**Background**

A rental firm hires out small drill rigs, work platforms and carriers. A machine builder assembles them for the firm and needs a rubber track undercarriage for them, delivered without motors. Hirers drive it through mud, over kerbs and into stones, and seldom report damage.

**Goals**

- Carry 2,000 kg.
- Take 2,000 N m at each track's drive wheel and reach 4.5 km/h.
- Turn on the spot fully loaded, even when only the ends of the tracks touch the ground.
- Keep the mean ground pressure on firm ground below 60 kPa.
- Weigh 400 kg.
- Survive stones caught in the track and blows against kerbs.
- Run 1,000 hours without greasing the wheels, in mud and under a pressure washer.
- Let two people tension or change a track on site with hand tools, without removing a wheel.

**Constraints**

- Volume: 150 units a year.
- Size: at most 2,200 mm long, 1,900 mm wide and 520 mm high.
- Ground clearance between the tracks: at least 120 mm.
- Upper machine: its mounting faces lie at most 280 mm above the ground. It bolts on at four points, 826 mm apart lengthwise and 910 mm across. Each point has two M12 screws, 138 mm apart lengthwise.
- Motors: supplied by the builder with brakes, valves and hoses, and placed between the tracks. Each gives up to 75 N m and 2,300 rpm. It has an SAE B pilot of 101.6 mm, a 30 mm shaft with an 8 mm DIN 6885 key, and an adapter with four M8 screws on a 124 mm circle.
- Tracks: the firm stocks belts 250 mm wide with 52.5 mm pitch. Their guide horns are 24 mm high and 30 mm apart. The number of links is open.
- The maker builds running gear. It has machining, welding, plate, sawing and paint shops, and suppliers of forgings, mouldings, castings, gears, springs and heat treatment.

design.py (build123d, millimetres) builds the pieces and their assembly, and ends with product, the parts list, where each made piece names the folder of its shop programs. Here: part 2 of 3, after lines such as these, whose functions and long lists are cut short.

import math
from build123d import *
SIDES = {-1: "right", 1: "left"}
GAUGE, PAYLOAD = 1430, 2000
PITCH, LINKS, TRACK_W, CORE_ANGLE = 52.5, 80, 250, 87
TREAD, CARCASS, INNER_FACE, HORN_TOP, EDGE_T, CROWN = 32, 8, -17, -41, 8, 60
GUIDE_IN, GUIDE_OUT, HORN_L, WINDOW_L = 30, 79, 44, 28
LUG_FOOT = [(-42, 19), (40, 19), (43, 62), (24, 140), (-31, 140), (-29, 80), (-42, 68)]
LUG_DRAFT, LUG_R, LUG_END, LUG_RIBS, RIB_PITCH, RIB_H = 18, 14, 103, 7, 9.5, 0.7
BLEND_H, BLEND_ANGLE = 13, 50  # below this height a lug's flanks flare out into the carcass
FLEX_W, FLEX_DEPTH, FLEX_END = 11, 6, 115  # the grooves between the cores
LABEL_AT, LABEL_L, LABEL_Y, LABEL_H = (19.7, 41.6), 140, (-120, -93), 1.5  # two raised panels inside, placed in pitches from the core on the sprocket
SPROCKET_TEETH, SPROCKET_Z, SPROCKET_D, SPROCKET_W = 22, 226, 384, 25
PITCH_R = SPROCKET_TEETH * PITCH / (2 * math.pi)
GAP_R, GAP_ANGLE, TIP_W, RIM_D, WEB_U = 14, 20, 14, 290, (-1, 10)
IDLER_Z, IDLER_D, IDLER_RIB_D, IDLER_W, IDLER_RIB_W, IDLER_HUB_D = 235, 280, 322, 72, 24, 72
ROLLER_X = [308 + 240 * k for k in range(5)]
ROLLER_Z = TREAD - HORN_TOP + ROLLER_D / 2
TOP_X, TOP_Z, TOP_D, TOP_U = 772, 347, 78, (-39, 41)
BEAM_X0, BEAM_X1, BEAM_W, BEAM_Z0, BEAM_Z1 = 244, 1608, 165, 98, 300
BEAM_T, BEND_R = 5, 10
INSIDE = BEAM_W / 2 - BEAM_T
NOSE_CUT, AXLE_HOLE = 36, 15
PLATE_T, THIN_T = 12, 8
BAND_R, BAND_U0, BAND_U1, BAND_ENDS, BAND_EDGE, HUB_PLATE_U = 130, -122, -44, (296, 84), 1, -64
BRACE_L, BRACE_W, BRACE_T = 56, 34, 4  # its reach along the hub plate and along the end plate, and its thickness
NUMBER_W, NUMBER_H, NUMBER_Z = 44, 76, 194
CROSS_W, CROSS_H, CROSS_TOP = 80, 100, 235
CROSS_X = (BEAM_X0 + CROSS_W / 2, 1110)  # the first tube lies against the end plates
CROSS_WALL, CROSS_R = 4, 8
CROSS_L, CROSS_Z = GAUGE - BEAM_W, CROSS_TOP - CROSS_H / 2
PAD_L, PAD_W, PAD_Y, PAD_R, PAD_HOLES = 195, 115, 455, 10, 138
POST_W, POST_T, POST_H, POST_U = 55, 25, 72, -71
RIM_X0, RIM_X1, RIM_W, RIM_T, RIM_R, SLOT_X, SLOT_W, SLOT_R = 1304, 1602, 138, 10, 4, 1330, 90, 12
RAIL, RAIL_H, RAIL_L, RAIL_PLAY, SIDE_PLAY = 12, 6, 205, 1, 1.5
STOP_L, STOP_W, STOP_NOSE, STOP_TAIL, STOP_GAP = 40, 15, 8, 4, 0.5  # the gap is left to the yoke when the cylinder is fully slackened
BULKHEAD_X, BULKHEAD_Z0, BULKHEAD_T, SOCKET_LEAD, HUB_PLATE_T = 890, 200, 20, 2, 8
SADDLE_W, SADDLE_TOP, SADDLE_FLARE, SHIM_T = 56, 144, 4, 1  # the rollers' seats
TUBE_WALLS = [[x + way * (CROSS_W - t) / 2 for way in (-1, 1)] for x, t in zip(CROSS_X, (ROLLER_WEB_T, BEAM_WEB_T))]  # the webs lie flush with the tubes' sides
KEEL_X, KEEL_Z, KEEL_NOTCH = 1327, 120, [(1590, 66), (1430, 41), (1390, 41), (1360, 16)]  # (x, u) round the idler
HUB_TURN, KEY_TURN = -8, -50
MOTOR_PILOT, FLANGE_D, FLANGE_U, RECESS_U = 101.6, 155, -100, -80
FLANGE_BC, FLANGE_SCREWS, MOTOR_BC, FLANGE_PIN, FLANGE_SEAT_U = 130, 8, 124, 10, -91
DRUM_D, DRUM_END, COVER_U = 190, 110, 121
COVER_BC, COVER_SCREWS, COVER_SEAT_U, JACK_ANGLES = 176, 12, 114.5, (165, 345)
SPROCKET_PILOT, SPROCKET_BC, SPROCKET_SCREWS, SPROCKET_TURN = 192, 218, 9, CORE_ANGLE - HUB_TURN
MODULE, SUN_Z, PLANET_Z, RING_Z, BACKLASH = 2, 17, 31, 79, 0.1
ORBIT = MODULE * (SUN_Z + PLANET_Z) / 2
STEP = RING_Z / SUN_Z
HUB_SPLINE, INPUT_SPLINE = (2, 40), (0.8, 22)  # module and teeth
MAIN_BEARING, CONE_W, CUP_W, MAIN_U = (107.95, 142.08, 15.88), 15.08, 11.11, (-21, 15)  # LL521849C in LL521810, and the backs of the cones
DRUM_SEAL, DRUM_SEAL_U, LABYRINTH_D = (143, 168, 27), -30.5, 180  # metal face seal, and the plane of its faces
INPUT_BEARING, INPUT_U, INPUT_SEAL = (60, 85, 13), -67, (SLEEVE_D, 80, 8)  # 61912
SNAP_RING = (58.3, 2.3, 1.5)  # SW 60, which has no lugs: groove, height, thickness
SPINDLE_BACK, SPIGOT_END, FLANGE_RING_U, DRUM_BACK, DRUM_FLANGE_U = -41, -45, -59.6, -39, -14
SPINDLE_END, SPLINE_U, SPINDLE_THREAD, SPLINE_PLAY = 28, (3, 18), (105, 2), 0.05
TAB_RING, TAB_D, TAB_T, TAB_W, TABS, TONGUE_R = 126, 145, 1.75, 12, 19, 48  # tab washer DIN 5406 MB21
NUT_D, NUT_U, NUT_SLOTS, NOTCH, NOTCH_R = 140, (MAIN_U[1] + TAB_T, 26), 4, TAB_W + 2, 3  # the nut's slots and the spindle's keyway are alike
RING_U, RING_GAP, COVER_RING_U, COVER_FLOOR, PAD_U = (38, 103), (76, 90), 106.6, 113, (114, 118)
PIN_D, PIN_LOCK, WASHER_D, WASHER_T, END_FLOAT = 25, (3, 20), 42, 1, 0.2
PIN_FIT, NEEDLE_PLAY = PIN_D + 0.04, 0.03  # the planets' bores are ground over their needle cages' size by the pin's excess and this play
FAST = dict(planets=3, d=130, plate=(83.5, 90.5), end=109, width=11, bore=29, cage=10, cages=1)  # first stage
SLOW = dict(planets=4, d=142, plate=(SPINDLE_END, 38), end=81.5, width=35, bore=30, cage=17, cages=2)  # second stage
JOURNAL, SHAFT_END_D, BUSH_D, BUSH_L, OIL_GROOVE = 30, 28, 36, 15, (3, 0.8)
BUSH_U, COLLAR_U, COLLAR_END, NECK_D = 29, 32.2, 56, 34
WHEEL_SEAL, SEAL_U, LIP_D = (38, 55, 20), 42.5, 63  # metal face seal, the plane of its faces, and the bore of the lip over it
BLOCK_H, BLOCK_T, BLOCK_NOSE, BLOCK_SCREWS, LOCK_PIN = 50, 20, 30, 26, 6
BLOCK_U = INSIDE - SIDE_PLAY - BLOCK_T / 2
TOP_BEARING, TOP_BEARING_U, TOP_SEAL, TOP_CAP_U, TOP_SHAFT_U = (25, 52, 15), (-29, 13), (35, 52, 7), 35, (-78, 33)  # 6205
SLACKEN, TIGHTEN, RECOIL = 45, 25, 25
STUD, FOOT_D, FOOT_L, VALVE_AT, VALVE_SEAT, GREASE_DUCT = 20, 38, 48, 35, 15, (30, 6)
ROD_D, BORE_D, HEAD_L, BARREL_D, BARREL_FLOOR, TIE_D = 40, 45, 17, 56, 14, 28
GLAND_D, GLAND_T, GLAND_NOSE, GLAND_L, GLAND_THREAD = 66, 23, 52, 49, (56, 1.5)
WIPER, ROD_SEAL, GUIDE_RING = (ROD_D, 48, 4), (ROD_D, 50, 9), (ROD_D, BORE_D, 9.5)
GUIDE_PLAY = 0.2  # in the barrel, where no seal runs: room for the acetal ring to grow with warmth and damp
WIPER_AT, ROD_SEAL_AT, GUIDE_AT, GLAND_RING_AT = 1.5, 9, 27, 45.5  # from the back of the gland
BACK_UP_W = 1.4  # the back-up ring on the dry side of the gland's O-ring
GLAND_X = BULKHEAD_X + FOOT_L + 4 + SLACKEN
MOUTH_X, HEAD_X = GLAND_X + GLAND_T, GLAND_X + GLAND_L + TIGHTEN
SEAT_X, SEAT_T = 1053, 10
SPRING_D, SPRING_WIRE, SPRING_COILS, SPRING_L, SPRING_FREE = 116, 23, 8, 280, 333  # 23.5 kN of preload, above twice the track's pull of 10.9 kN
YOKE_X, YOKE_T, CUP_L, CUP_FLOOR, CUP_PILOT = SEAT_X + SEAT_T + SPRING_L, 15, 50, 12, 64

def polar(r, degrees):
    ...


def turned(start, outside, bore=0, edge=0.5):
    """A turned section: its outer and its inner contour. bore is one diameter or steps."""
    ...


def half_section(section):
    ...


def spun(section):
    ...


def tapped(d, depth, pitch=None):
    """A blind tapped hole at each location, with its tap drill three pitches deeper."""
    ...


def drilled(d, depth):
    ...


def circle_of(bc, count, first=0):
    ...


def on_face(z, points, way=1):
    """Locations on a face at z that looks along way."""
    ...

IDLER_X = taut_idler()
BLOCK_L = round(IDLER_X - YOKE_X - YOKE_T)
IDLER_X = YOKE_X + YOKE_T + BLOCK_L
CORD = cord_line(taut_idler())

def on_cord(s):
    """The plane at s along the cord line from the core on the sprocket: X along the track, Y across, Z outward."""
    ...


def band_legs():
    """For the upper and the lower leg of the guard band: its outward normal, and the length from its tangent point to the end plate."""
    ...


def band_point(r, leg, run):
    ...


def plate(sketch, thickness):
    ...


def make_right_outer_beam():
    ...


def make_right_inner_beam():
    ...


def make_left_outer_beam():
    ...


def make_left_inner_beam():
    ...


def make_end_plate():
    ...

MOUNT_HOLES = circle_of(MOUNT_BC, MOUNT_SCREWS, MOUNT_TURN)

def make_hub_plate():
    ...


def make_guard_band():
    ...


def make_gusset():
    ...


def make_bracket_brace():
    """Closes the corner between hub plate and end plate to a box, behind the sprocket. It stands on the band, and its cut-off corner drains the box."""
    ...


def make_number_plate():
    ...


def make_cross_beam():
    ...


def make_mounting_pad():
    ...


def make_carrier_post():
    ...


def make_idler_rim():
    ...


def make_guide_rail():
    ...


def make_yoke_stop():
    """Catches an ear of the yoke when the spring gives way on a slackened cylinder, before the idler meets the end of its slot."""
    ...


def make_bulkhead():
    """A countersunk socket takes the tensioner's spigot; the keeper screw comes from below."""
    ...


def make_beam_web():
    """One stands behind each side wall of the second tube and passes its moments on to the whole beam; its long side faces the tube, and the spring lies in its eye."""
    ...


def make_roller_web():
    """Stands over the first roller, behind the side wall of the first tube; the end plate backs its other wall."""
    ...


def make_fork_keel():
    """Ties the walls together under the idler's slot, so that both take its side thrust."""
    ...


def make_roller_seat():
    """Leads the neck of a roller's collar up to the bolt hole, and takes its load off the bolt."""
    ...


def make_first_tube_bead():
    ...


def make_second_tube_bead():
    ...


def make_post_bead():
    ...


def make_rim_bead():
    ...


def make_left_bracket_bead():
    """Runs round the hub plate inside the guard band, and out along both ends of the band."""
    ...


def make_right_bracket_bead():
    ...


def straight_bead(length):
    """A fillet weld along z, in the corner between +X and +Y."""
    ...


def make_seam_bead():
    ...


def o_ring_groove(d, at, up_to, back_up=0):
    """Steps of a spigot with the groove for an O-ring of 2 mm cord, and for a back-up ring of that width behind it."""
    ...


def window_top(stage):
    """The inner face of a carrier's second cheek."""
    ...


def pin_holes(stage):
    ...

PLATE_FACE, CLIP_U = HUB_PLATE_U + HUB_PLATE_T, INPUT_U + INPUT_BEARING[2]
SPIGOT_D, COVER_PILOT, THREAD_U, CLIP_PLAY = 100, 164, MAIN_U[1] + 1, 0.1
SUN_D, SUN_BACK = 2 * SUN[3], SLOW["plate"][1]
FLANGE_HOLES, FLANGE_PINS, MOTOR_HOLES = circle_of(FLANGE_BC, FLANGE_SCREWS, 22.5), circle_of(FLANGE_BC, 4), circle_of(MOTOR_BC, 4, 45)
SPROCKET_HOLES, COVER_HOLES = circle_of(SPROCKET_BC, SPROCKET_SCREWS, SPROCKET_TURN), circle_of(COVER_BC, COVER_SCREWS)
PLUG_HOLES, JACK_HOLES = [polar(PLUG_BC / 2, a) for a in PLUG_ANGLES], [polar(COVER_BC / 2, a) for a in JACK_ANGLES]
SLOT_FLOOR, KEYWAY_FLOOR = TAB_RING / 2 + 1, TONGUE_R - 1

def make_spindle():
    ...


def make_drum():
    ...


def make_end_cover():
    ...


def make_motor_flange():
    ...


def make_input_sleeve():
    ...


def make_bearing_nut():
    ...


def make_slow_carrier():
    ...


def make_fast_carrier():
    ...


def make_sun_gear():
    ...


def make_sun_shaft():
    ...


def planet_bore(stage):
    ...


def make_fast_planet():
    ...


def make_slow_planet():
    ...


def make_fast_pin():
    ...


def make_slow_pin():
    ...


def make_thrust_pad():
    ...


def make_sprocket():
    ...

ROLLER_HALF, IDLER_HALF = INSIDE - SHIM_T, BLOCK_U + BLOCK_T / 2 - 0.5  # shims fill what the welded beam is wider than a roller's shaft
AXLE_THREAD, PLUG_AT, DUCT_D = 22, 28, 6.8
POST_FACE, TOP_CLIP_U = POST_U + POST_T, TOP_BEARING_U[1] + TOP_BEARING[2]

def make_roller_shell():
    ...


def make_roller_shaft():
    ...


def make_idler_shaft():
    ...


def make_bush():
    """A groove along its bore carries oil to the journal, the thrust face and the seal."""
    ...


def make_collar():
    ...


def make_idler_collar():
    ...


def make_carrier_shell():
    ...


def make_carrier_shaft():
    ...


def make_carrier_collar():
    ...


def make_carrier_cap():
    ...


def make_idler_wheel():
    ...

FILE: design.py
def make_slide_block():
    with BuildPart() as block:
        with Locations((BLOCK_NOSE, 0, 0)):
            Box(BLOCK_L + BLOCK_NOSE, BLOCK_H, BLOCK_T, align=(Align.MAX, Align.CENTER, Align.CENTER))
        with BuildSketch():
            Circle(SHAFT_END_D / 2 + 0.05)
            with Locations(BLOCK_SLOT[0]):
                SlotOverall(*BLOCK_SLOT[1:])
        extrude(amount=BLOCK_T, both=True, mode=Mode.SUBTRACT)
        Cylinder(LOCK_PIN / 2, BLOCK_H, rotation=(90, 0, 0), mode=Mode.SUBTRACT)
        with Locations(*[Pos(-BLOCK_L, way * BLOCK_SCREWS / 2, 0) * Rot(0, -90, 0) for way in (1, -1)]):
            tapped(10, 19)
    return block.part


BLOCK_SLOT = ((-BLOCK_L / 2 + 3, 0), BLOCK_L - 60, 32)


# ---------------------------------------------------------------- tensioner, along x
CUP_X, SPRING_PILOT, PLUNGER_D = YOKE_X - CUP_L, SPRING_D - 2 * SPRING_WIRE - 2, ROD_D - 0.05
HEAD_AT, KEEPER_GROOVE = HEAD_X - BULKHEAD_X, 15
ROD_END, HEAD_RING_AT, NOSE_L = HEAD_AT + HEAD_L, HEAD_AT + 4, GLAND_L - GLAND_T
ROD = turned(-BULKHEAD_T - 8, [((STUD - 8, STUD), -BULKHEAD_T), (STUD, -BULKHEAD_T / 2 - 4.5), (KEEPER_GROOVE, 4.5 - BULKHEAD_T / 2), (STUD, 0), (FOOT_D, FOOT_L - 3),
                               ((FOOT_D, PLUNGER_D), FOOT_L), (PLUNGER_D, HEAD_AT), (BORE_D - 0.5, HEAD_RING_AT), (ROD_D, HEAD_RING_AT + GUIDE_RING[2] + 0.2), (BORE_D - 0.5, ROD_END)])
BORE_FLOOR, TIE_STOP, TIE_END = HEAD_X + HEAD_L + SLACKEN - MOUTH_X, CUP_X - RECOIL - MOUTH_X, CUP_X + CUP_FLOOR + 31 - MOUTH_X
BARREL_END, THREAD_L = BORE_FLOOR + BARREL_FLOOR, 16
CYLINDER = turned(0, [(GLAND_D, SEAT_X - MOUTH_X), (BARREL_D, BARREL_END), ((TIE_D + 12, TIE_D), BARREL_END + 10), (TIE_D, TIE_STOP), (STUD, TIE_END)],
                  [(GLAND_THREAD[0], THREAD_L - 3), (GLAND_THREAD[0] + 0.5, THREAD_L), ((GLAND_NOSE + 1.5, GLAND_NOSE), THREAD_L + 2), (GLAND_NOSE, NOSE_L + 1), (BORE_D + GUIDE_PLAY, BORE_FLOOR), (0, TIE_END)])
GLAND = turned(0, [(GLAND_D, GLAND_T), (GLAND_THREAD[0] - 2.5, GLAND_T + 3), (GLAND_THREAD[0], GLAND_T + THREAD_L - 1), *o_ring_groove(GLAND_NOSE, GLAND_RING_AT, GLAND_L, BACK_UP_W)],
               [(WIPER[1] - 2, WIPER_AT), (WIPER[1], WIPER_AT + WIPER[2]), (ROD_D + 0.4, ROD_SEAL_AT), (ROD_SEAL[1], ROD_SEAL_AT + ROD_SEAL[2] + 1), (ROD_D + 0.4, GUIDE_AT),
                (GUIDE_RING[1], GUIDE_AT + GUIDE_RING[2] + 0.2), (ROD_D + 0.4, GLAND_L)])
SEAT = turned(0, [(SPRING_D, SEAT_T), (SPRING_PILOT, SEAT_T + 10)], BARREL_D + 0.4)
CUP = turned(-CUP_L, [(SPRING_PILOT, 0), (CUP_PILOT - 0.3, YOKE_T - 6)], [(STUD + 0.5, CUP_FLOOR - CUP_L), (CUP_PILOT - 7, YOKE_T - 6)])
GLAND_HOLES, VALVE_THREAD = circle_of(57, 2), 13


def make_grease_cylinder():
    """Rides on the plunger, inside the spring; its closed end is the spring's tie rod."""
    return spun(CYLINDER)


def make_gland():
    with BuildPart() as gland:
        revolve(half_section(GLAND), Axis.Z)
        with on_face(0, GLAND_HOLES, -1):
            drilled(5, 6)
    return gland.part


def make_piston_rod():
    """A plunger that stands in the bulkhead and brings the grease in. Only its chromed shank runs in a seal; its head guides the cylinder and ends the stroke."""
    with BuildPart() as rod:
        revolve(half_section(ROD), Axis.Z)
        with on_face(ROD_END, [(0, 0)]):
            drilled(GREASE_DUCT[0], ROD_END - FOOT_L - 2)
            drilled(GREASE_DUCT[1], ROD_END - VALVE_AT)
        with Locations(Pos(FOOT_D / 2 + 1, 0, VALVE_AT) * Rot(0, 90, 0)):
            drilled(22, FOOT_D / 2 + 1 - VALVE_SEAT)
        with Locations(Pos(VALVE_SEAT, 0, VALVE_AT) * Rot(0, 90, 0)):
            tapped(14, VALVE_THREAD, 1.5)
    return rod.part


def make_spring_seat():
    return spun(SEAT)


def make_spring_cup():
    return spun(CUP)


def make_recoil_spring():
    return spun(turned(0, [(SPRING_D, SPRING_L)], SPRING_D - 2 * SPRING_WIRE, 0))


YOKE_HOLES = [(a * BLOCK_U, b * BLOCK_SCREWS / 2) for a in (-1, 1) for b in (-1, 1)]


def make_yoke():
    end, neck, half = BLOCK_U + BLOCK_T / 2 - 1, INSIDE - RAIL - 4, BLOCK_H / 2 - 1
    quarter = [(end, half), (neck, half), (26, SPRING_D / 2 - 4)]
    upper = quarter + [(-x, y) for x, y in quarter[::-1]]
    with BuildSketch() as outline:
        Polygon(*upper, *[(-x, -y) for x, y in upper], align=None)
        fillet(outline.vertices(), 4)
        Circle(CUP_PILOT / 2, mode=Mode.SUBTRACT)
        with Locations(*YOKE_HOLES):
            Circle(5.5, mode=Mode.SUBTRACT)
    return plate(outline.sketch, YOKE_T)


# ---------------------------------------------------------------- bought parts
def tread_lug():
    """One lug of the +Y row, with the fine ribs on its top and the fine grooves down its shoulder."""
    top, edge, ribs = TREAD - RIB_H, (TRACK_W / 2 - 1.5, EDGE_T / 2 + 1), []
    for k in range(LUG_RIBS):
        y = LUG_END - 7 - k * RIB_PITCH
        ribs += [(y + RIB_H, top), (y, TREAD), (y - RIB_H, top)]
    with BuildPart() as lug:
        with BuildSketch(Plane.XY.offset(-2)) as foot:
            Polygon(*LUG_FOOT, align=None)
            fillet(foot.vertices().filter_by(lambda v: v.Y < LUG_END and (v.X, v.Y) != LUG_FOOT[5]), LUG_R)
        extrude(amount=TREAD + 3, taper=LUG_DRAFT)
        with BuildSketch(Plane.XY.offset(-2)):
            add(foot.sketch_local)
            offset(amount=(BLEND_H + 2) * (math.tan(math.radians(BLEND_ANGLE)) - math.tan(math.radians(LUG_DRAFT))))
        extrude(amount=BLEND_H + 3, taper=BLEND_ANGLE)
        with BuildSketch(Plane.YZ):
            Polygon((0, -3), (edge[0], -3), edge, (LUG_END, top), *ribs, (0, top), align=None)
        extrude(amount=2 * PITCH, both=True, mode=Mode.INTERSECT)
        for fan in (-1, 0, 1):
            a, b = Vector(8 * fan - 2, LUG_END + 1, top - 1.3), Vector(14 * fan - 2, edge[0] - 2, edge[1] + 2.6)
            with BuildSketch(Plane(a, (b - a).cross(Vector(1, 0, 0)), b - a)):
                RegularPolygon(RIB_H, 3)
            extrude(amount=(b - a).length, mode=Mode.SUBTRACT)
    return lug.part


def guide_horn():
    with BuildPart() as horn:
        with BuildSketch(Plane.YZ):
            Polygon((GUIDE_IN / 2 + 0.2, INNER_FACE + 5), (GUIDE_IN / 2 + 2.5, HORN_TOP), (GUIDE_OUT / 2 - 6, HORN_TOP), (GUIDE_OUT / 2 + 1, INNER_FACE + 5), align=None)
        extrude(amount=PITCH, both=True)
        with BuildSketch(Plane.XZ):
            Polygon((-HORN_L / 2 - 1, INNER_FACE + 5), (5 - HORN_L / 2, HORN_TOP), (HORN_L / 2 - 5, HORN_TOP), (HORN_L / 2 + 1, INNER_FACE + 5), align=None)
        extrude(amount=GUIDE_OUT, both=True, mode=Mode.INTERSECT)
    return horn.part


def sprocket_window():
    """What is left open between two cores: the hole for a tooth, and a flexing groove to each side."""
    with BuildPart() as window:
        with BuildSketch(Plane.XZ):
            half = WINDOW_L / 2
            Polygon((-half - 8, INNER_FACE - 3), (half + 8, INNER_FACE - 3), (half, INNER_FACE + 9), (half, CARCASS + 3), (-half, CARCASS + 3), (-half, INNER_FACE + 9), align=None)
        extrude(amount=GUIDE_IN / 2 - 0.5, both=True)
        groove = Plane.XZ * Face(Wire.make_polygon([(-FLEX_W * 0.7, INNER_FACE - 0.4 * FLEX_DEPTH), (FLEX_W * 0.7, INNER_FACE - 0.4 * FLEX_DEPTH), (0, INNER_FACE + FLEX_DEPTH)]))
        extrude(groove, amount=CROWN, both=True)
        for way in (-1, 1):
            run = Vector(0, way * (FLEX_END - CROWN), 4.6)
            extrude(Pos(0, way * CROWN, 0) * groove, amount=run.length, dir=run.normalized())
    return window.part


def strip(section, first, last):
    """The solids that a section (y, height) fills from first to last along the cord line."""
    solids, s = [], math.radians(CORD[0][1] - CORE_ANGLE) * PITCH_R
    for (x, z, r), begins, ends, straight in CORD:
        for length, curved in ((math.radians(ends - begins) * r, True), (straight, False)):
            a, b = max(s, first), min(s + length, last)
            if a < b:
                place = on_cord(a + 1e-9)
                face = Face(Wire.make_polygon([place.from_local_coords((0, *p)) for p in section]))
                solids.append(Solid.revolve(face, math.degrees((b - a) / r), Axis((x, 0, z), (0, -1, 0))) if curved else Solid.extrude(face, -place.x_dir * (b - a)))
            s += length
    return solids


def make_track():  # one solid: the cores and the steel cord inside the rubber are not drawn
    half, slope = TRACK_W / 2, (-EDGE_T / 2 - INNER_FACE) / (TRACK_W / 2 - CROWN)
    section = [(half, -EDGE_T / 2), (half, EDGE_T / 2), (CROWN, CARCASS), (-CROWN, CARCASS), (-half, EDGE_T / 2), (-half, -EDGE_T / 2), (-CROWN, INNER_FACE), (CROWN, INNER_FACE)]
    label = [(y, INNER_FACE + slope * (-y - CROWN) - LABEL_H) for y in LABEL_Y] + [(y, 0) for y in LABEL_Y[::-1]]
    lug, horn, floor = tread_lug(), guide_horn(), Plane.XY
    lugs, horns = (lug.mirror(Plane.XZ), lug), (horn.mirror(Plane.XZ), horn)
    cores = [on_cord(k * PITCH).location for k in range(LINKS)]
    tread = [lugs[k % 2].moved(core) for k, core in enumerate(cores)]
    with BuildPart() as track:
        add(strip(section, -math.inf, math.inf))
        add([t.split(floor) if t.bounding_box().min.Z < -0.01 else t for t in tread] + [h.moved(core) for core in cores for h in horns])
        window = sprocket_window()
        add([window.moved(on_cord((k + 0.5) * PITCH).location) for k in range(LINKS)], mode=Mode.SUBTRACT)
        add([solid for at in LABEL_AT for solid in strip(label, at * PITCH, at * PITCH + LABEL_L)])
    return track.part


def ring(bore, outside, width, edge=0):
    return spun(turned(0, [(outside, width)], bore, edge))


def cap_screw(d, length):
    head, key = {6: (10, 5), 8: (13, 6), 10: (16, 8), 12: (18, 10)}[d]
    with BuildPart() as screw:
        revolve(half_section(turned(-length, [((d - 1.2, d), 0.6 - length), (d, 0), (head, 0.9 * d), ((head, head - 0.2 * d), d)], edge=0)), Axis.Z)
        with BuildSketch(Plane.XY.offset(d)):
            RegularPolygon(key / 2, 6, major_radius=False)
        extrude(amount=-0.55 * d, mode=Mode.SUBTRACT)
    return screw.part


def hexagon(flats, z0, z1):
    """A hexagon with its corners turned off at both ends."""
    with BuildPart() as head:
        with BuildSketch(Plane.XY.offset(z0)):
            RegularPolygon(flats / 2, 6, major_radius=False)
        extrude(amount=z1 - z0)
        cone = 0.07 * flats
        revolve(half_section(turned(z0, [((0.98 * flats, 1.17 * flats), z0 + cone), (1.17 * flats, z1 - cone), ((1.17 * flats, 0.98 * flats), z1)], edge=0)), Axis.Z, mode=Mode.INTERSECT)
    return head.part


def make_axle_bolt():
    with BuildPart() as bolt:
        add(hexagon(21, 0, 8.8))
        revolve(half_section(turned(-25, [((12.8, 14), -24.4), (14, 0)], edge=0)), Axis.Z)
    return bolt.part


def make_lock_nut():
    with BuildPart() as nut:
        add(hexagon(30, 0, 18))
        revolve(half_section(turned(18, [((28.2, 24), 24)], edge=0)), Axis.Z)
        Hole(STUD / 2)
    return nut.part


def socket_piece(section, key, top, depth):
    with BuildPart() as piece:
        revolve(half_section(section), Axis.Z)
        with BuildSketch(Plane.XY.offset(top)):
            RegularPolygon(key / 2, 6, major_radius=False)
        extrude(amount=-depth, mode=Mode.SUBTRACT)
    return piece.part


def set_screw(d, length):
    return socket_piece(turned(-length, [((d - 1.2, d), 0.6 - length), (d, 0)], edge=0), d / 2, 0, 0.39 * length)


def make_oil_plug():
    return socket_piece(turned(-8, [(14, 0), (21, 2), (17, 3.5), (20, 8)]), 6, 8, 6)


def make_grease_valve():
    with BuildPart() as valve:
        revolve(half_section(turned(-10, [(14, 0), (20, 1.5), (12, 22), (4.5, 25), (6.5, 29)], edge=0.3)), Axis.Z)  # DIN 71412 nipple
        add(hexagon(19, 1.5, 16))
        Hole(1)
    return valve.part


def spring_pin(d, length):
    with BuildPart() as pin:
        revolve(half_section(turned(0, [(d, length)], 0.6 * d, 0.06 * d)), Axis.Z)
        Box(d, 0.15 * d, 2 * length, align=(Align.MIN, Align.CENTER, Align.CENTER), mode=Mode.SUBTRACT)
    return pin.part


def circlip(groove, back, thickness):
    """A retaining ring between its groove's diameter and that of its back, with two eyes."""
    eye, way = abs(back - groove) / 2, 1 if back > groove else -1
    with BuildPart() as clip:
        with BuildSketch():
            Circle(max(groove, back) / 2)
            Circle(min(groove, back) / 2, mode=Mode.SUBTRACT)
            eyes = [Vector(polar(groove / 2 + way * 0.9 * eye, side * math.degrees(2.2 * eye / groove))) for side in (-1, 1)]
            with Locations(*eyes):
                Circle(0.75 * eye)
                Circle(1, mode=Mode.SUBTRACT)
            Rectangle(groove + back, 0.6 * eye, align=(Align.MIN, Align.CENTER), mode=Mode.SUBTRACT)
        extrude(amount=thickness)
    return clip.part


def lip_seal(shaft, outside, width):
    """A shaft seal, open toward z = 0."""
    a, b = shaft / 2, outside / 2
    return spun(([(b - 1.5, width - 1.5), (b - 1.5, 0), (b, 0), (b, width)], [(a + 3, width - 1.5), (a + 2, 1), (a + 0.8, 1), (a, 2), (a, 2.5), (a + 1, width - 2), (a, width - 0.5), (a, width)]))


def o_ring(bore, cord):
    with BuildPart() as seal:
        Torus((bore + cord) / 2, cord / 2)
    return seal.part


def face_seal(bore, outside, width):
    """Half a metal face seal: a lapped ring with its face on z = 0, pressed by a rubber disc spring that seats in a plain bore."""
    return spun(turned(0, [(outside - 4, 2.5), (((bore + outside) / 2, outside), width / 2 - 3), (outside + 0.06, width / 2)], bore, 0))


def u_cup(rod, outside, width):
    """A rod seal with its back-up ring at z = 0; its lips point toward the pressure, and spread wider than the groove."""
    a, b, spread = rod / 2, outside / 2, 0.45
    return spun(([(b - 0.1, 0), (b - 0.1, width - 4), (b + spread, width - 1), (b, width), (b - 1.5, width)],
                 [(a, 0), (a, width - 4), (a - spread, width - 1), (a, width), (a + 1.5, width), ((a + b) / 2, width - 4)]))


def wiper(rod, outside, width):
    """Its lip points away from z = 0."""
    a, b = rod / 2, outside / 2
    return spun(([(b, -width), (b, 0), (a + 2.5, 0), (a + 0.8, 3)], [(a + 0.5, -width), (a + 0.5, 0), (a - 0.3, 2.5), (a - 0.3, 3)]))


def split_ring(bore, outside, width, gap):
    with BuildPart() as piece:
        add(ring(bore, outside, width))
        Box(outside, gap, width, align=(Align.MIN, Align.CENTER, Align.MIN), mode=Mode.SUBTRACT)
    return piece.part


def make_tab_washer():  # its spare tabs lie flat
    """The tongue lies in the spindle's keyway, and one tab is bent up into a slot of the nut."""
    with BuildPart() as washer:
        with BuildSketch():
            Circle(TAB_RING / 2)
            with PolarLocations(0, TABS - 1, 360 / TABS, 360 - 360 / TABS):
                Rectangle(TAB_D / 2, TAB_W, align=(Align.MIN, Align.CENTER))
            Circle(SPINDLE_THREAD[0] / 2 + 0.1, mode=Mode.SUBTRACT)
            with Locations((TONGUE_R, 0)):
                Rectangle(SLOT_FLOOR + 1 - TONGUE_R, TAB_W, align=(Align.MIN, Align.CENTER))
        extrude(amount=TAB_T)
        with Locations((SLOT_FLOOR + 1, 0, 0)):
            Box(TAB_T, TAB_W, TAB_D / 2 - SLOT_FLOOR, align=(Align.MIN, Align.CENTER, Align.MIN))
    return washer.part


def make_axle_shim():
    with BuildSketch() as outline:
        Circle(NECK_D / 2 - 2)
        Circle(AXLE_HOLE / 2, mode=Mode.SUBTRACT)
        Rectangle(AXLE_HOLE, NECK_D, align=(Align.CENTER, Align.MIN), mode=Mode.SUBTRACT)
    return plate(outline.sketch, SHIM_T)


def taper_cone():  # with its rollers as one cone
    return spun(turned(0, [(122, 2), ((137.1, 132.3), 14), (116, CONE_W)], MAIN_BEARING[0], 0))


def taper_cup():
    _, outside, width = MAIN_BEARING
    return spun(turned(width - CUP_W, [(outside, width)], [((136.1, 131.7), width)], 0))


def ball_rings(bore, outside, width):
    split = bore + 0.32 * (outside - bore)
    return ring(bore, split, width), ring(split + 0.1, outside, width, 0.3)


# ---------------------------------------------------------------- places
def across(side, x, z, u=0, turn=0):
    """On an axis across one track, with Z outward."""
    return Pos(x, side * (GAUGE / 2 + u), z) * Rot(-90 * side, 0, 0) * Rot(0, 0, turn)


def upright(side, x, z, u):
    """For a plate in the plane of the track, with Y up."""
    return Pos(x, side * (GAUGE / 2 + u), z) * Rot(90, 0, 0)


def facing(side, x, z, u=0):
    """For a plate across the beam, with X outward and Y up."""
    return Plane((x, side * (GAUGE / 2 + u), z), (0, side, 0), (side, 0, 0)).location


def along(side, x):
    """On the tensioner's axis, with X outward and Z toward the idler."""
    return Plane((x, side * GAUGE / 2, IDLER_Z), (0, side, 0), (1, 0, 0)).location


def gusset_place(side):
    angle, run = band_legs()[0]
    corner, back = band_point(BAND_R - THIN_T / 2, 0, run), polar(1, angle + 90)
    x_dir = Vector(back[0], 0, back[1])
    return Plane((corner.X, side * (GAUGE / 2 + BAND_U1), SPROCKET_Z + corner.Y), x_dir, x_dir.cross(Vector(0, side, 0))).location


def brace_place(side):
    run, out = Vector(BRACE_L, side * BRACE_W).normalized(), Vector(-BRACE_W, side * BRACE_L).normalized()
    heel = Vector(BEAM_X0 - PLATE_T - BRACE_L, side * (GAUGE / 2 + PLATE_FACE))
    return Plane(heel + out * BRACE_T / 2, run, run.cross(Vector(0, 0, 1))).location


def hub_turns(side):
    """Angles of the hub's parts, with all teeth in mesh and a sprocket gap at the top."""
    fixed, drum = -side * HUB_TURN, -side * CORE_ANGLE - SPROCKET_TURN
    carrier = fixed - (drum - fixed) * STEP
    sun, pitch = carrier - (drum - carrier) * STEP, 360 / INPUT_SPLINE[1]
    return dict(fixed=fixed, drum=drum, carrier=carrier, sun=sun, sleeve=sun + round((-side * KEY_TURN - sun) / pitch) * pitch)


def hub(side, part, u=0, points=((0, 0),), way=1):
    return [across(side, 0, SPROCKET_Z, u, hub_turns(side)[part]) * Pos(x, y, 0) * Rot(0 if way > 0 else 180, 0, 0) for x, y in points]


def hubs(piece, *place, **more):
    return [at * piece for side in SIDES for at in hub(side, *place, **more)]


def planets(piece, stage, part, heights):
    """Copies that turn with each planet of a stage, at these heights above the carrier's plate."""
    step = 360 / stage["planets"]
    return [at * Pos(0, 0, up) * Rot(0, 0, step * k + (hub_turns(side)["drum"] - hub_turns(side)[part] - step * k) * RING_Z / PLANET_Z) * piece
            for side in SIDES for k, at in enumerate(hub(side, part, stage["plate"][1], pin_holes(stage))) for up in heights]


def on_pins(side, stage, part, u=0):
    """A place on each planet's pin, with X pointing away from the hub's axis."""
    return [hub(side, part, u)[0] * at for at in PolarLocations(ORBIT, stage["planets"])]


def cage_heights(stage):
    return [WASHER_T + 0.5 + k * (stage["cage"] + END_FLOAT) for k in range(stage["cages"])]


def ends(piece, wheels, u=0):
    """A copy at both ends of each wheel (x, z)."""
    return [across(side, x, z, end * u) * Rot(0 if end > 0 else 180, 0, 0) * piece for side in SIDES for x, z in wheels for end in (1, -1)]


def tops(piece, places=(0,), way=1):
    return [across(side, TOP_X, TOP_Z, u, -side * 110) * Rot(0 if way > 0 else 180, 0, 0) * piece for side in SIDES for u in places]


ROLLERS = [(x, ROLLER_Z) for x in ROLLER_X]
WHEELS = ROLLERS + [(IDLER_X, IDLER_Z)]

if __name__ == "__main__":
    rail, pad, block, shell, shaft = make_guide_rail(), make_mounting_pad(), make_slide_block(), make_roller_shell(), make_roller_shaft()
    track, yoke_screw, lock_pin, duct_plug, lock_nut = make_track(), cap_screw(10, 30), spring_pin(LOCK_PIN, 45), set_screw(8, 8), make_lock_nut()
    cone, cup = taper_cone(), taper_cup()

    input_inner, input_outer = ball_rings(*INPUT_BEARING)
    top_inner, top_outer = ball_rings(*TOP_BEARING)
    mains, stages = list(zip(MAIN_U, (1, -1))), ((SLOW, "fixed"), (FAST, "carrier"))
    thrust_washer, top_clip, planet_lock = ring(PIN_D + 0.1, WASHER_D, WASHER_T), circlip(23.9, 30, 1.2), spring_pin(*PIN_LOCK)
    web, saddle, shim, guide_ring = make_beam_web(), make_roller_seat(), make_axle_shim(), split_ring(*GUIDE_RING, 3)
    slow_pin, fast_pin, pad_bead = make_slow_pin(), make_fast_pin(), straight_bead(CROSS_W - 2 * CROSS_R)
    assembly = Compound(children=[
        Pos(0, -GAUGE / 2, 0) * make_right_outer_beam(),  # Right outer beam-1
        Pos(0, -GAUGE / 2, 0) * make_right_inner_beam(),  # Right inner beam-1
        Pos(0, GAUGE / 2, 0) * make_left_outer_beam(),  # Left outer beam-1
        Pos(0, GAUGE / 2, 0) * make_left_inner_beam(),  # Left inner beam-1
        *[facing(s, BEAM_X0 - PLATE_T / 2, 0) * make_end_plate() for s in SIDES],  # End plate
        *[upright(s, 0, SPROCKET_Z, HUB_PLATE_U + HUB_PLATE_T / 2) * make_hub_plate() for s in SIDES],  # Hub plate
        *[upright(s, 0, SPROCKET_Z, (BAND_U0 + BAND_U1) / 2) * make_guard_band() for s in SIDES],  # Guard band
        *[gusset_place(s) * make_gusset() for s in SIDES],  # Gusset
        *[brace_place(s) * make_bracket_brace() for s in SIDES],  # Bracket brace
        facing(-1, BEAM_X0 - 1.5 * PLATE_T, NUMBER_Z, (BEAM_W - NUMBER_W) / 2) * make_number_plate(),  # Number plate-1
        *[Pos(x, 0, CROSS_Z) * Rot(90, 0, 0) * make_cross_beam() for x in CROSS_X],  # Cross beam
        *[Pos(x, s * PAD_Y, CROSS_TOP + PLATE_T / 2) * pad for x in CROSS_X for s in SIDES],  # Mounting pad
        *[upright(s, TOP_X, BEAM_Z1, POST_U + POST_T / 2) * make_carrier_post() for s in SIDES],  # Carrier post
        *[Pos(0, s * GAUGE / 2, BEAM_Z1 + RIM_T / 2) * make_idler_rim() for s in SIDES],  # Idler rim
        *[Pos(BEAM_X1 - RAIL_L / 2, s * GAUGE / 2 + a * (INSIDE - RAIL / 2), IDLER_Z + b * ((BLOCK_H + RAIL_H) / 2 + RAIL_PLAY)) * rail for s in SIDES for a in (-1, 1) for b in (-1, 1)],  # Guide rail
        *[Pos(YOKE_X - SLACKEN - STOP_GAP, s * GAUGE / 2 + a * INSIDE, IDLER_Z) * Rot(90 + 90 * a, 0, 0) * make_yoke_stop() for s in SIDES for a in (-1, 1)],  # Yoke stop
        *[facing(s, BULKHEAD_X - BULKHEAD_T / 2, IDLER_Z) * make_bulkhead() for s in SIDES],  # Bulkhead
        *[facing(s, x, 0) * web for s in SIDES for x in TUBE_WALLS[1]],  # Beam web
        *[facing(s, TUBE_WALLS[0][1], 0) * make_roller_web() for s in SIDES],  # Roller web
        *[Pos(0, s * GAUGE / 2, KEEL_Z) * make_fork_keel() for s in SIDES],  # Fork keel
        *[upright(s, x, ROLLER_Z, end * (INSIDE - BEAM_T / 2)) * saddle for s in SIDES for x in ROLLER_X for end in (1, -1)],  # Roller seat
        *[across(s, CROSS_X[0], CROSS_Z, -BEAM_W / 2) * Rot(180, 0, 0) * make_first_tube_bead() for s in SIDES],  # First tube bead
        *[across(s, CROSS_X[1], CROSS_Z, -BEAM_W / 2, turn) * Rot(180, 0, 0) * make_second_tube_bead() for s in SIDES for turn in (0, 180)],  # Second tube bead
        *[Pos(TOP_X, s * (GAUGE / 2 + POST_U + POST_T / 2), BEAM_Z1) * Rot(0, 0, 90 - 90 * s) * make_post_bead() for s in SIDES],  # Post bead
        *[Pos((RIM_X0 + RIM_X1) / 2, s * GAUGE / 2, BEAM_Z1) * make_rim_bead() for s in SIDES],  # Rim bead
        upright(-1, 0, SPROCKET_Z, HUB_PLATE_U) * make_right_bracket_bead(),  # Right bracket bead-1
        upright(1, 0, SPROCKET_Z, HUB_PLATE_U) * make_left_bracket_bead(),  # Left bracket bead-1
        *[upright(s, BEAM_X0, BEAM_Z1, 0) * make_seam_bead() for s in SIDES],  # Seam bead
        *[Pos(BEAM_X0, s * (GAUGE / 2 + BAND_U0), CROSS_Z) * Rot(0, 0, 135 + 45 * s) * straight_bead(CROSS_H - 2 * CROSS_R) for s in SIDES],  # Plate bead
        *[Plane((x, s * PAD_Y + end * PAD_W / 2, CROSS_TOP), (0, end, 0), (end, 0, 0)).location * pad_bead for x in CROSS_X for s in SIDES for end in (-1, 1)],  # Pad bead
        *[Pos(0, s * GAUGE / 2, 0) * track for s in SIDES],  # Track
        *hubs(make_spindle(), "fixed"),  # Spindle
        *hubs(cap_screw(10, 25), "fixed", HUB_PLATE_U - 2.5, MOUNT_HOLES, -1),  # Hub screw
        *hubs(ring(10.2, 16, 2.5), "fixed", HUB_PLATE_U, MOUNT_HOLES, -1),  # Hub washer
        *hubs(make_motor_flange(), "fixed"),  # Motor flange
        *hubs(cap_screw(8, 40), "fixed", FLANGE_SEAT_U, FLANGE_HOLES, -1),  # Flange screw
        *hubs(spring_pin(FLANGE_PIN, 50), "fixed", FLANGE_U, FLANGE_PINS),  # Flange pin
        *hubs(o_ring(SPIGOT_D - 3.1, 2), "fixed", FLANGE_RING_U),  # Flange O-ring
        *hubs(lip_seal(*INPUT_SEAL), "fixed", RECESS_U + 3 + INPUT_SEAL[2], way=-1),  # Input seal
        *hubs(input_outer, "fixed", INPUT_U),  # Input bearing outer ring
        *hubs(input_inner, "sleeve", INPUT_U),  # Input bearing inner ring
        *hubs(circlip(88.5, 78, 3), "fixed", CLIP_U),  # Flange circlip
        *hubs(make_input_sleeve(), "sleeve"),  # Input sleeve
        *hubs(split_ring(SNAP_RING[0], SNAP_RING[0] + 2 * SNAP_RING[1], SNAP_RING[2], 4), "sleeve", CLIP_U + CLIP_PLAY),  # Sleeve circlip
        *hubs(make_sun_shaft(), "sun"),  # Sun shaft
        *hubs(make_drum(), "drum"),  # Drum
        *hubs(face_seal(*DRUM_SEAL), "drum", DRUM_SEAL_U),  # Drum seal
        *hubs(face_seal(*DRUM_SEAL), "fixed", DRUM_SEAL_U, way=-1),  # Spindle seal
        *[hub(s, "fixed", u, way=way)[0] * cone for s in SIDES for u, way in mains],  # Main bearing cone
        *[hub(s, "drum", u, way=way)[0] * cup for s in SIDES for u, way in mains],  # Main bearing cup
        *hubs(make_bearing_nut(), "fixed"),  # Bearing nut
        *hubs(make_tab_washer(), "fixed", MAIN_U[1]),  # Tab washer
        *hubs(make_slow_carrier(), "fixed"),  # Slow carrier
        *hubs(circlip(67, 80, 2.5), "fixed", SPLINE_U[0] - 2.5),  # Carrier circlip
        *[at * slow_pin for s in SIDES for at in on_pins(s, SLOW, "fixed")],  # Slow pin
        *planets(make_slow_planet(), SLOW, "fixed", [WASHER_T + END_FLOAT / 2]),  # Slow planet
        *planets(ring(PIN_FIT + NEEDLE_PLAY, planet_bore(SLOW), SLOW["cage"]), SLOW, "fixed", cage_heights(SLOW)),  # Slow needle cage
        *hubs(make_sun_gear(), "carrier"),  # Sun gear
        *hubs(ring(PIN_D + 0.1, WASHER_D, WASHER_T), "fixed", SUN_BACK - WASHER_T),  # Sun washer
        *hubs(make_fast_carrier(), "carrier"),  # Fast carrier
        *[at * fast_pin for s in SIDES for at in on_pins(s, FAST, "carrier")],  # Fast pin
        *planets(make_fast_planet(), FAST, "carrier", [WASHER_T + END_FLOAT / 2]),  # Fast planet
        *planets(ring(PIN_FIT + NEEDLE_PLAY, planet_bore(FAST), FAST["cage"]), FAST, "carrier", cage_heights(FAST)),  # Fast needle cage
        *[at * Pos(0, 0, u) * thrust_washer for s in SIDES for stage, part in stages for at in on_pins(s, stage, part) for u in (stage["plate"][1], window_top(stage) - WASHER_T)],  # Thrust washer
        *[at * Pos(stage["d"] / 2 - ORBIT, 0, 0) * Rot(0, -90, 0) * planet_lock for s in SIDES for stage, part in stages for at in on_pins(s, stage, part, sum(stage["plate"]) / 2)],  # Planet lock pin
        *hubs(make_end_cover(), "drum"),  # End cover
        *hubs(make_thrust_pad(), "drum"),  # Thrust pad
        *hubs(o_ring(COVER_PILOT - 3.1, 2), "drum", COVER_RING_U),  # Cover O-ring
        *hubs(cap_screw(6, 16), "drum", COVER_SEAT_U, COVER_HOLES),  # Cover screw
        *hubs(make_oil_plug(), "drum", COVER_U, PLUG_HOLES),  # Oil plug
        *[hub(s, "drum")[0] * Rot(0, 0, SPROCKET_TURN) * make_sprocket() for s in SIDES],  # Sprocket
        *hubs(cap_screw(12, 25), "drum", WEB_U[1], SPROCKET_HOLES),  # Sprocket screw
        *[across(s, x, ROLLER_Z) * shell for s in SIDES for x in ROLLER_X],  # Roller shell
        *[across(s, x, ROLLER_Z) * shaft for s in SIDES for x in ROLLER_X],  # Roller shaft
        *[across(s, *at, (ROLLER_HALF if at in ROLLERS else IDLER_HALF) - PLUG_AT) * duct_plug for s in SIDES for at in WHEELS],  # Duct plug
        *ends(make_bush(), WHEELS),  # Bush
        *ends(Rot(180, 0, 0) * face_seal(*WHEEL_SEAL), WHEELS, SEAL_U),  # Wheel seal
        *ends(face_seal(*WHEEL_SEAL), WHEELS, SEAL_U),  # Collar seal
        *ends(make_collar(), ROLLERS),  # Collar
        *ends(make_idler_collar(), WHEELS[-1:]),  # Idler collar
        *[upright(s, x, ROLLER_Z, end * (INSIDE - SHIM_T / 2)) * shim for s in SIDES for x in ROLLER_X for end in (1, -1)],  # Axle shim
        *ends(ring(14.2, 24, 3), ROLLERS, BEAM_W / 2),  # Axle washer
        *ends(make_axle_bolt(), ROLLERS, BEAM_W / 2 + 3),  # Axle bolt
        *tops(make_carrier_shell()),  # Carrier shell
        *tops(make_carrier_shaft()),  # Carrier shaft
        *tops(make_carrier_collar()),  # Carrier collar
        *tops(make_carrier_cap()),  # Carrier cap
        *tops(lip_seal(*TOP_SEAL), [TOP_BEARING_U[0] - 2], -1),  # Carrier seal
        *tops(top_inner, TOP_BEARING_U),  # Carrier bearing inner ring
        *tops(top_outer, TOP_BEARING_U),  # Carrier bearing outer ring
        *tops(top_clip, (POST_U - 1.2 - CLIP_PLAY, TOP_CLIP_U + CLIP_PLAY)),  # Shaft circlip
        *[across(s, IDLER_X, IDLER_Z) * make_idler_wheel() for s in SIDES],  # Idler wheel
        *[across(s, IDLER_X, IDLER_Z) * make_idler_shaft() for s in SIDES],  # Idler shaft
        *[across(s, IDLER_X, IDLER_Z, end * BLOCK_U) * block for s in SIDES for end in (1, -1)],  # Slide block
        *[Pos(IDLER_X, s * (GAUGE / 2 + end * BLOCK_U), IDLER_Z - 22.5) * lock_pin for s in SIDES for end in (1, -1)],  # Block pin
        *[along(s, YOKE_X + YOKE_T / 2) * make_yoke() for s in SIDES],  # Yoke
        *[along(s, YOKE_X) * Pos(*p, 0) * Rot(180, 0, 0) * yoke_screw for s in SIDES for p in YOKE_HOLES],  # Yoke screw
        *[along(s, YOKE_X) * make_spring_cup() for s in SIDES],  # Spring cup
        *[along(s, SEAT_X + SEAT_T) * make_recoil_spring() for s in SIDES],  # Recoil spring
        *[along(s, SEAT_X) * make_spring_seat() for s in SIDES],  # Spring seat
        *[along(s, CUP_X + CUP_FLOOR) * ring(21, 37, 3) for s in SIDES],  # Rod washer
        *[along(s, CUP_X + CUP_FLOOR + 3) * lock_nut for s in SIDES],  # Rod nut
        *[along(s, MOUTH_X) * make_grease_cylinder() for s in SIDES],  # Grease cylinder
        *[along(s, GLAND_X) * make_gland() for s in SIDES],  # Gland
        *[along(s, GLAND_X + GLAND_RING_AT) * o_ring(GLAND_NOSE - 3.1, 2) for s in SIDES],  # Gland O-ring
        *[along(s, GLAND_X + GLAND_RING_AT - 1.35 - BACK_UP_W) * ring(GLAND_NOSE - 3.1, GLAND_NOSE, BACK_UP_W) for s in SIDES],  # Back-up ring
        *[along(s, GLAND_X + WIPER_AT) * Rot(180, 0, 0) * wiper(*WIPER) for s in SIDES],  # Rod wiper
        *[along(s, GLAND_X + ROD_SEAL_AT) * u_cup(*ROD_SEAL) for s in SIDES],  # Piston seal
        *[along(s, x + 0.1) * guide_ring for s in SIDES for x in (GLAND_X + GUIDE_AT, BULKHEAD_X + HEAD_RING_AT)],  # Guide ring
        *[along(s, BULKHEAD_X) * make_piston_rod() for s in SIDES],  # Piston rod
        *[Pos(BULKHEAD_X - BULKHEAD_T / 2, s * GAUGE / 2, IDLER_Z - KEEPER_GROOVE / 2 - 30) * Rot(180, 0, 0) * cap_screw(8, 30) for s in SIDES],  # Keeper screw
        *[across(s, BULKHEAD_X + VALVE_AT, IDLER_Z, VALVE_SEAT) * make_grease_valve() for s in SIDES],  # Grease valve
    ])

    # ------------------------------------------------------------ pieces
    PAINT, BLACK, DARK, STEEL, RUBBER = "#7a8fa0 paint", "#151515 paint", "#3a3a3c paint", "steel", "black rubber"
    S355, C45, CRMO, CASE = "structural steel S355", "steel C45", "alloy steel 42CrMo4", "case-hardening steel 16MnCr5"

    def made(material, finish, *names, **more):
        return {n: {"folder": n.lower().replace(" ", "_"), "material": material, "finish": finish, **more} for n in names}

    def bought(what, finish="blackened steel", material="steel", **more):
        return {"bought": what, "finish": finish, "material": material, **more}

    def thread(male, d, pitch, z0, z1):
        return {"threads": [{"male": male, "d": d, "pitch": pitch, "from": [0, 0, z0], "to": [0, 0, z1]}]}

    def seal(what, grams):
        return bought(what, RUBBER, "rubber NBR", grams=grams)

    pieces = {
        **made(S355, PAINT, "Right outer beam", "Right inner beam", "Left outer beam", "Left inner beam", "End plate", "Hub plate", "Guard band", "Gusset", "Bracket brace",
               "Number plate", "Cross beam", "Mounting pad", "Carrier post", "Idler rim", "Guide rail", "Yoke stop", "Bulkhead", "Beam web", "Roller web", "Fork keel", "Roller seat"),
        **made(S355, DARK, "Yoke", "Spring cup"),
        **made("ductile iron", BLACK, "Spindle", **thread(True, *SPINDLE_THREAD, THREAD_U, SPINDLE_END)),
        **made(CRMO, BLACK, "Drum", "Idler wheel"),
        **made(CRMO, "#4a4646 paint", "Sprocket"),
        **made(C45, BLACK, "End cover", "Roller shell", "Collar", "Idler collar"),
        **made(C45, BLACK, "Motor flange", inside=STEEL),
        **made(C45, "#2f3c48 paint", "Carrier shell"),
        **made(C45, PAINT, "Carrier shaft", "Carrier collar", "Carrier cap"),
        **made(C45, "blackened steel", "Slide block"),
        **made(C45, DARK, "Spring seat"),
        **made(C45, DARK, "Gland", **thread(True, *GLAND_THREAD, GLAND_T + 3, GLAND_T + THREAD_L - 1)),
        **made(CRMO, DARK, "Grease cylinder", **thread(False, *GLAND_THREAD, 0, THREAD_L - 3)),
        **made(C45, STEEL, "Bearing nut", **thread(False, *SPINDLE_THREAD, *NUT_U)),
        **made(CRMO, STEEL, "Input sleeve", "Slow carrier", "Fast carrier", "Roller shaft", "Idler shaft"),
        **made(CRMO, "chrome", "Piston rod"),
        **made(CASE, STEEL, "Sun shaft", "Sun gear", "Slow planet", "Fast planet", "Slow pin", "Fast pin"),
        **made("phosphor bronze", "bronze", "Bush", "Thrust pad"),
        **made("spring steel", DARK, "Recoil spring"),
        **dict.fromkeys([f"{seam} bead" for seam in ("First tube", "Second tube", "Post", "Rim", "Right bracket", "Left bracket", "Seam", "Plate", "Pad")],
                        bought("MAG filler wire ISO 14341 G3Si1, as laid in the seam", PAINT, S355)),
        # A track is 38 kg of rubber and about 31 kg of cores and cord. Screws without a spring washer get threadlocker, duct plugs thread sealant.
        "Track": bought("rubber track 250 x 52.5 x 80, endless belt with forged cores and steel cord", "#4b4541 rubber", "rubber NR", grams=69000),
        "Hub screw": bought("ISO4762 M10x25"), "Flange screw": bought("ISO4762 M8x40"), "Cover screw": bought("ISO4762 M6x16"),
        "Sprocket screw": bought("ISO4762 M12x25"), "Yoke screw": bought("ISO4762 M10x30"), "Axle bolt": bought("ISO4017 M14x25"),
        "Keeper screw": bought("ISO4762 M8x30"), "Duct plug": bought("ISO4026 M8x8"),
        "Rod nut": bought("ISO7040 M20", "zinc steel"), "Rod washer": bought("ISO7089 M20", "zinc steel"),
        "Hub washer": bought("spring washer DIN 7980 10"), "Axle washer": bought("spring washer DIN 127 14"),
        "Tab washer": bought("tab washer DIN 5406 MB21", STEEL), "Axle shim": bought("slotted shim 15x30x1, 0.5 to 2 thick as needed", STEEL),
        "Flange pin": bought("spring pin ISO 8752 10x50", STEEL), "Block pin": bought("spring pin ISO 8752 6x45"), "Planet lock pin": bought("spring pin ISO 8752 3x20"),
        "Flange circlip": bought("circlip DIN 472 85x3"), "Sleeve circlip": bought("snap ring SW 60, circlip without lugs"),
        "Carrier circlip": bought("circlip DIN 471 70x2.5"), "Shaft circlip": bought("circlip DIN 471 25x1.2", PAINT),
        "Flange O-ring": seal("O-ring 96x2 NBR", 1), "Cover O-ring": seal("O-ring 160x2 NBR", 2), "Gland O-ring": seal("O-ring 48x2 NBR 90", 1),
        "Piston seal": seal("U-cup rod seal 40x50x9 with back-up ring, 400 bar", 6), "Rod wiper": seal("rod wiper 40x48x4 NBR", 3),
        "Back-up ring": seal("endless back-up ring for O-ring 48x2, 1.4 wide, NBR 90", 1),
        "Guide ring": bought("split guide ring 40x45x9.5", "black plastic", "acetal (POM)", grams=4),
        "Input seal": seal("shaft seal 65x80x8 NBR", 20), "Carrier seal": seal("double-lip shaft seal 35x52x7 NBR", 13),
        **dict.fromkeys(("Drum seal", "Spindle seal"), bought("metal face seal (duo-cone) 143x168x27 for plain bores", STEEL, grams=300)),
        **dict.fromkeys(("Wheel seal", "Collar seal"), bought("metal face seal (duo-cone) 38x55x20 for plain bores", STEEL, grams=37)),
        "Main bearing cone": bought("tapered roller bearing LL521849C/LL521810", STEEL, grams=410), "Main bearing cup": bought("tapered roller bearing LL521849C/LL521810", STEEL, grams=160),
        "Input bearing inner ring": bought("ball bearing 61912", STEEL, grams=80), "Input bearing outer ring": bought("ball bearing 61912", STEEL, grams=120),
        "Carrier bearing inner ring": bought("BEARING 6205", STEEL), "Carrier bearing outer ring": bought("BEARING 6205", STEEL),
        "Slow needle cage": bought("needle roller bearing K25x30x17", STEEL, grams=17), "Fast needle cage": bought("needle roller bearing K25x29x10", STEEL, grams=11),
        **dict.fromkeys(("Thrust washer", "Sun washer"), bought("thrust washer AS2542", STEEL)),
        "Oil plug": bought("hex socket plug M14x1.5 with bonded seal", "zinc steel", **thread(True, 14, 1.5, 0, -8)),
        "Grease valve": bought("track adjuster grease valve M14x1.5 with sealing washer", "zinc steel", **thread(True, 14, 1.5, 0, -10)),
    }

    # ------------------------------------------------------------ bodies, joints, joins and order, one side at a time
    bodies, joints, joins, couples, stops, springs, order = {"frame": []}, [], [], [], [], [], []
    X, BACK, UP, DOWN = [1, 0, 0], [-1, 0, 0], [0, 0, 1], [0, 0, -1]

    def put(copies, way=None, travel=60, onto=None, how=None):
        """One step of assembly; with how, its copies are joined to those of onto."""
        copies = [copies] if isinstance(copies, str) else copies
        for other in [onto] if isinstance(onto, str) else onto or []:
            joins.extend([c, other, how] for c in copies)
        return {"put": copies, **({"from": way, "travel": travel} if way else {})}

    def numbered(name, *numbers):
        return [f"{name}-{n}" for n in numbers]

    def group(name, *steps):
        order.append({"group": name, "steps": list(steps)})
        return "@" + name

    def hinge(name, moving, x, y, z, on="frame"):
        bodies[name] = moving
        joints.append({"name": name, "type": "hinge", "on": on, "moves": name, "at": [x, y, z], "axis": [0, 1, 0]})

    side_frames, fitting = [], []
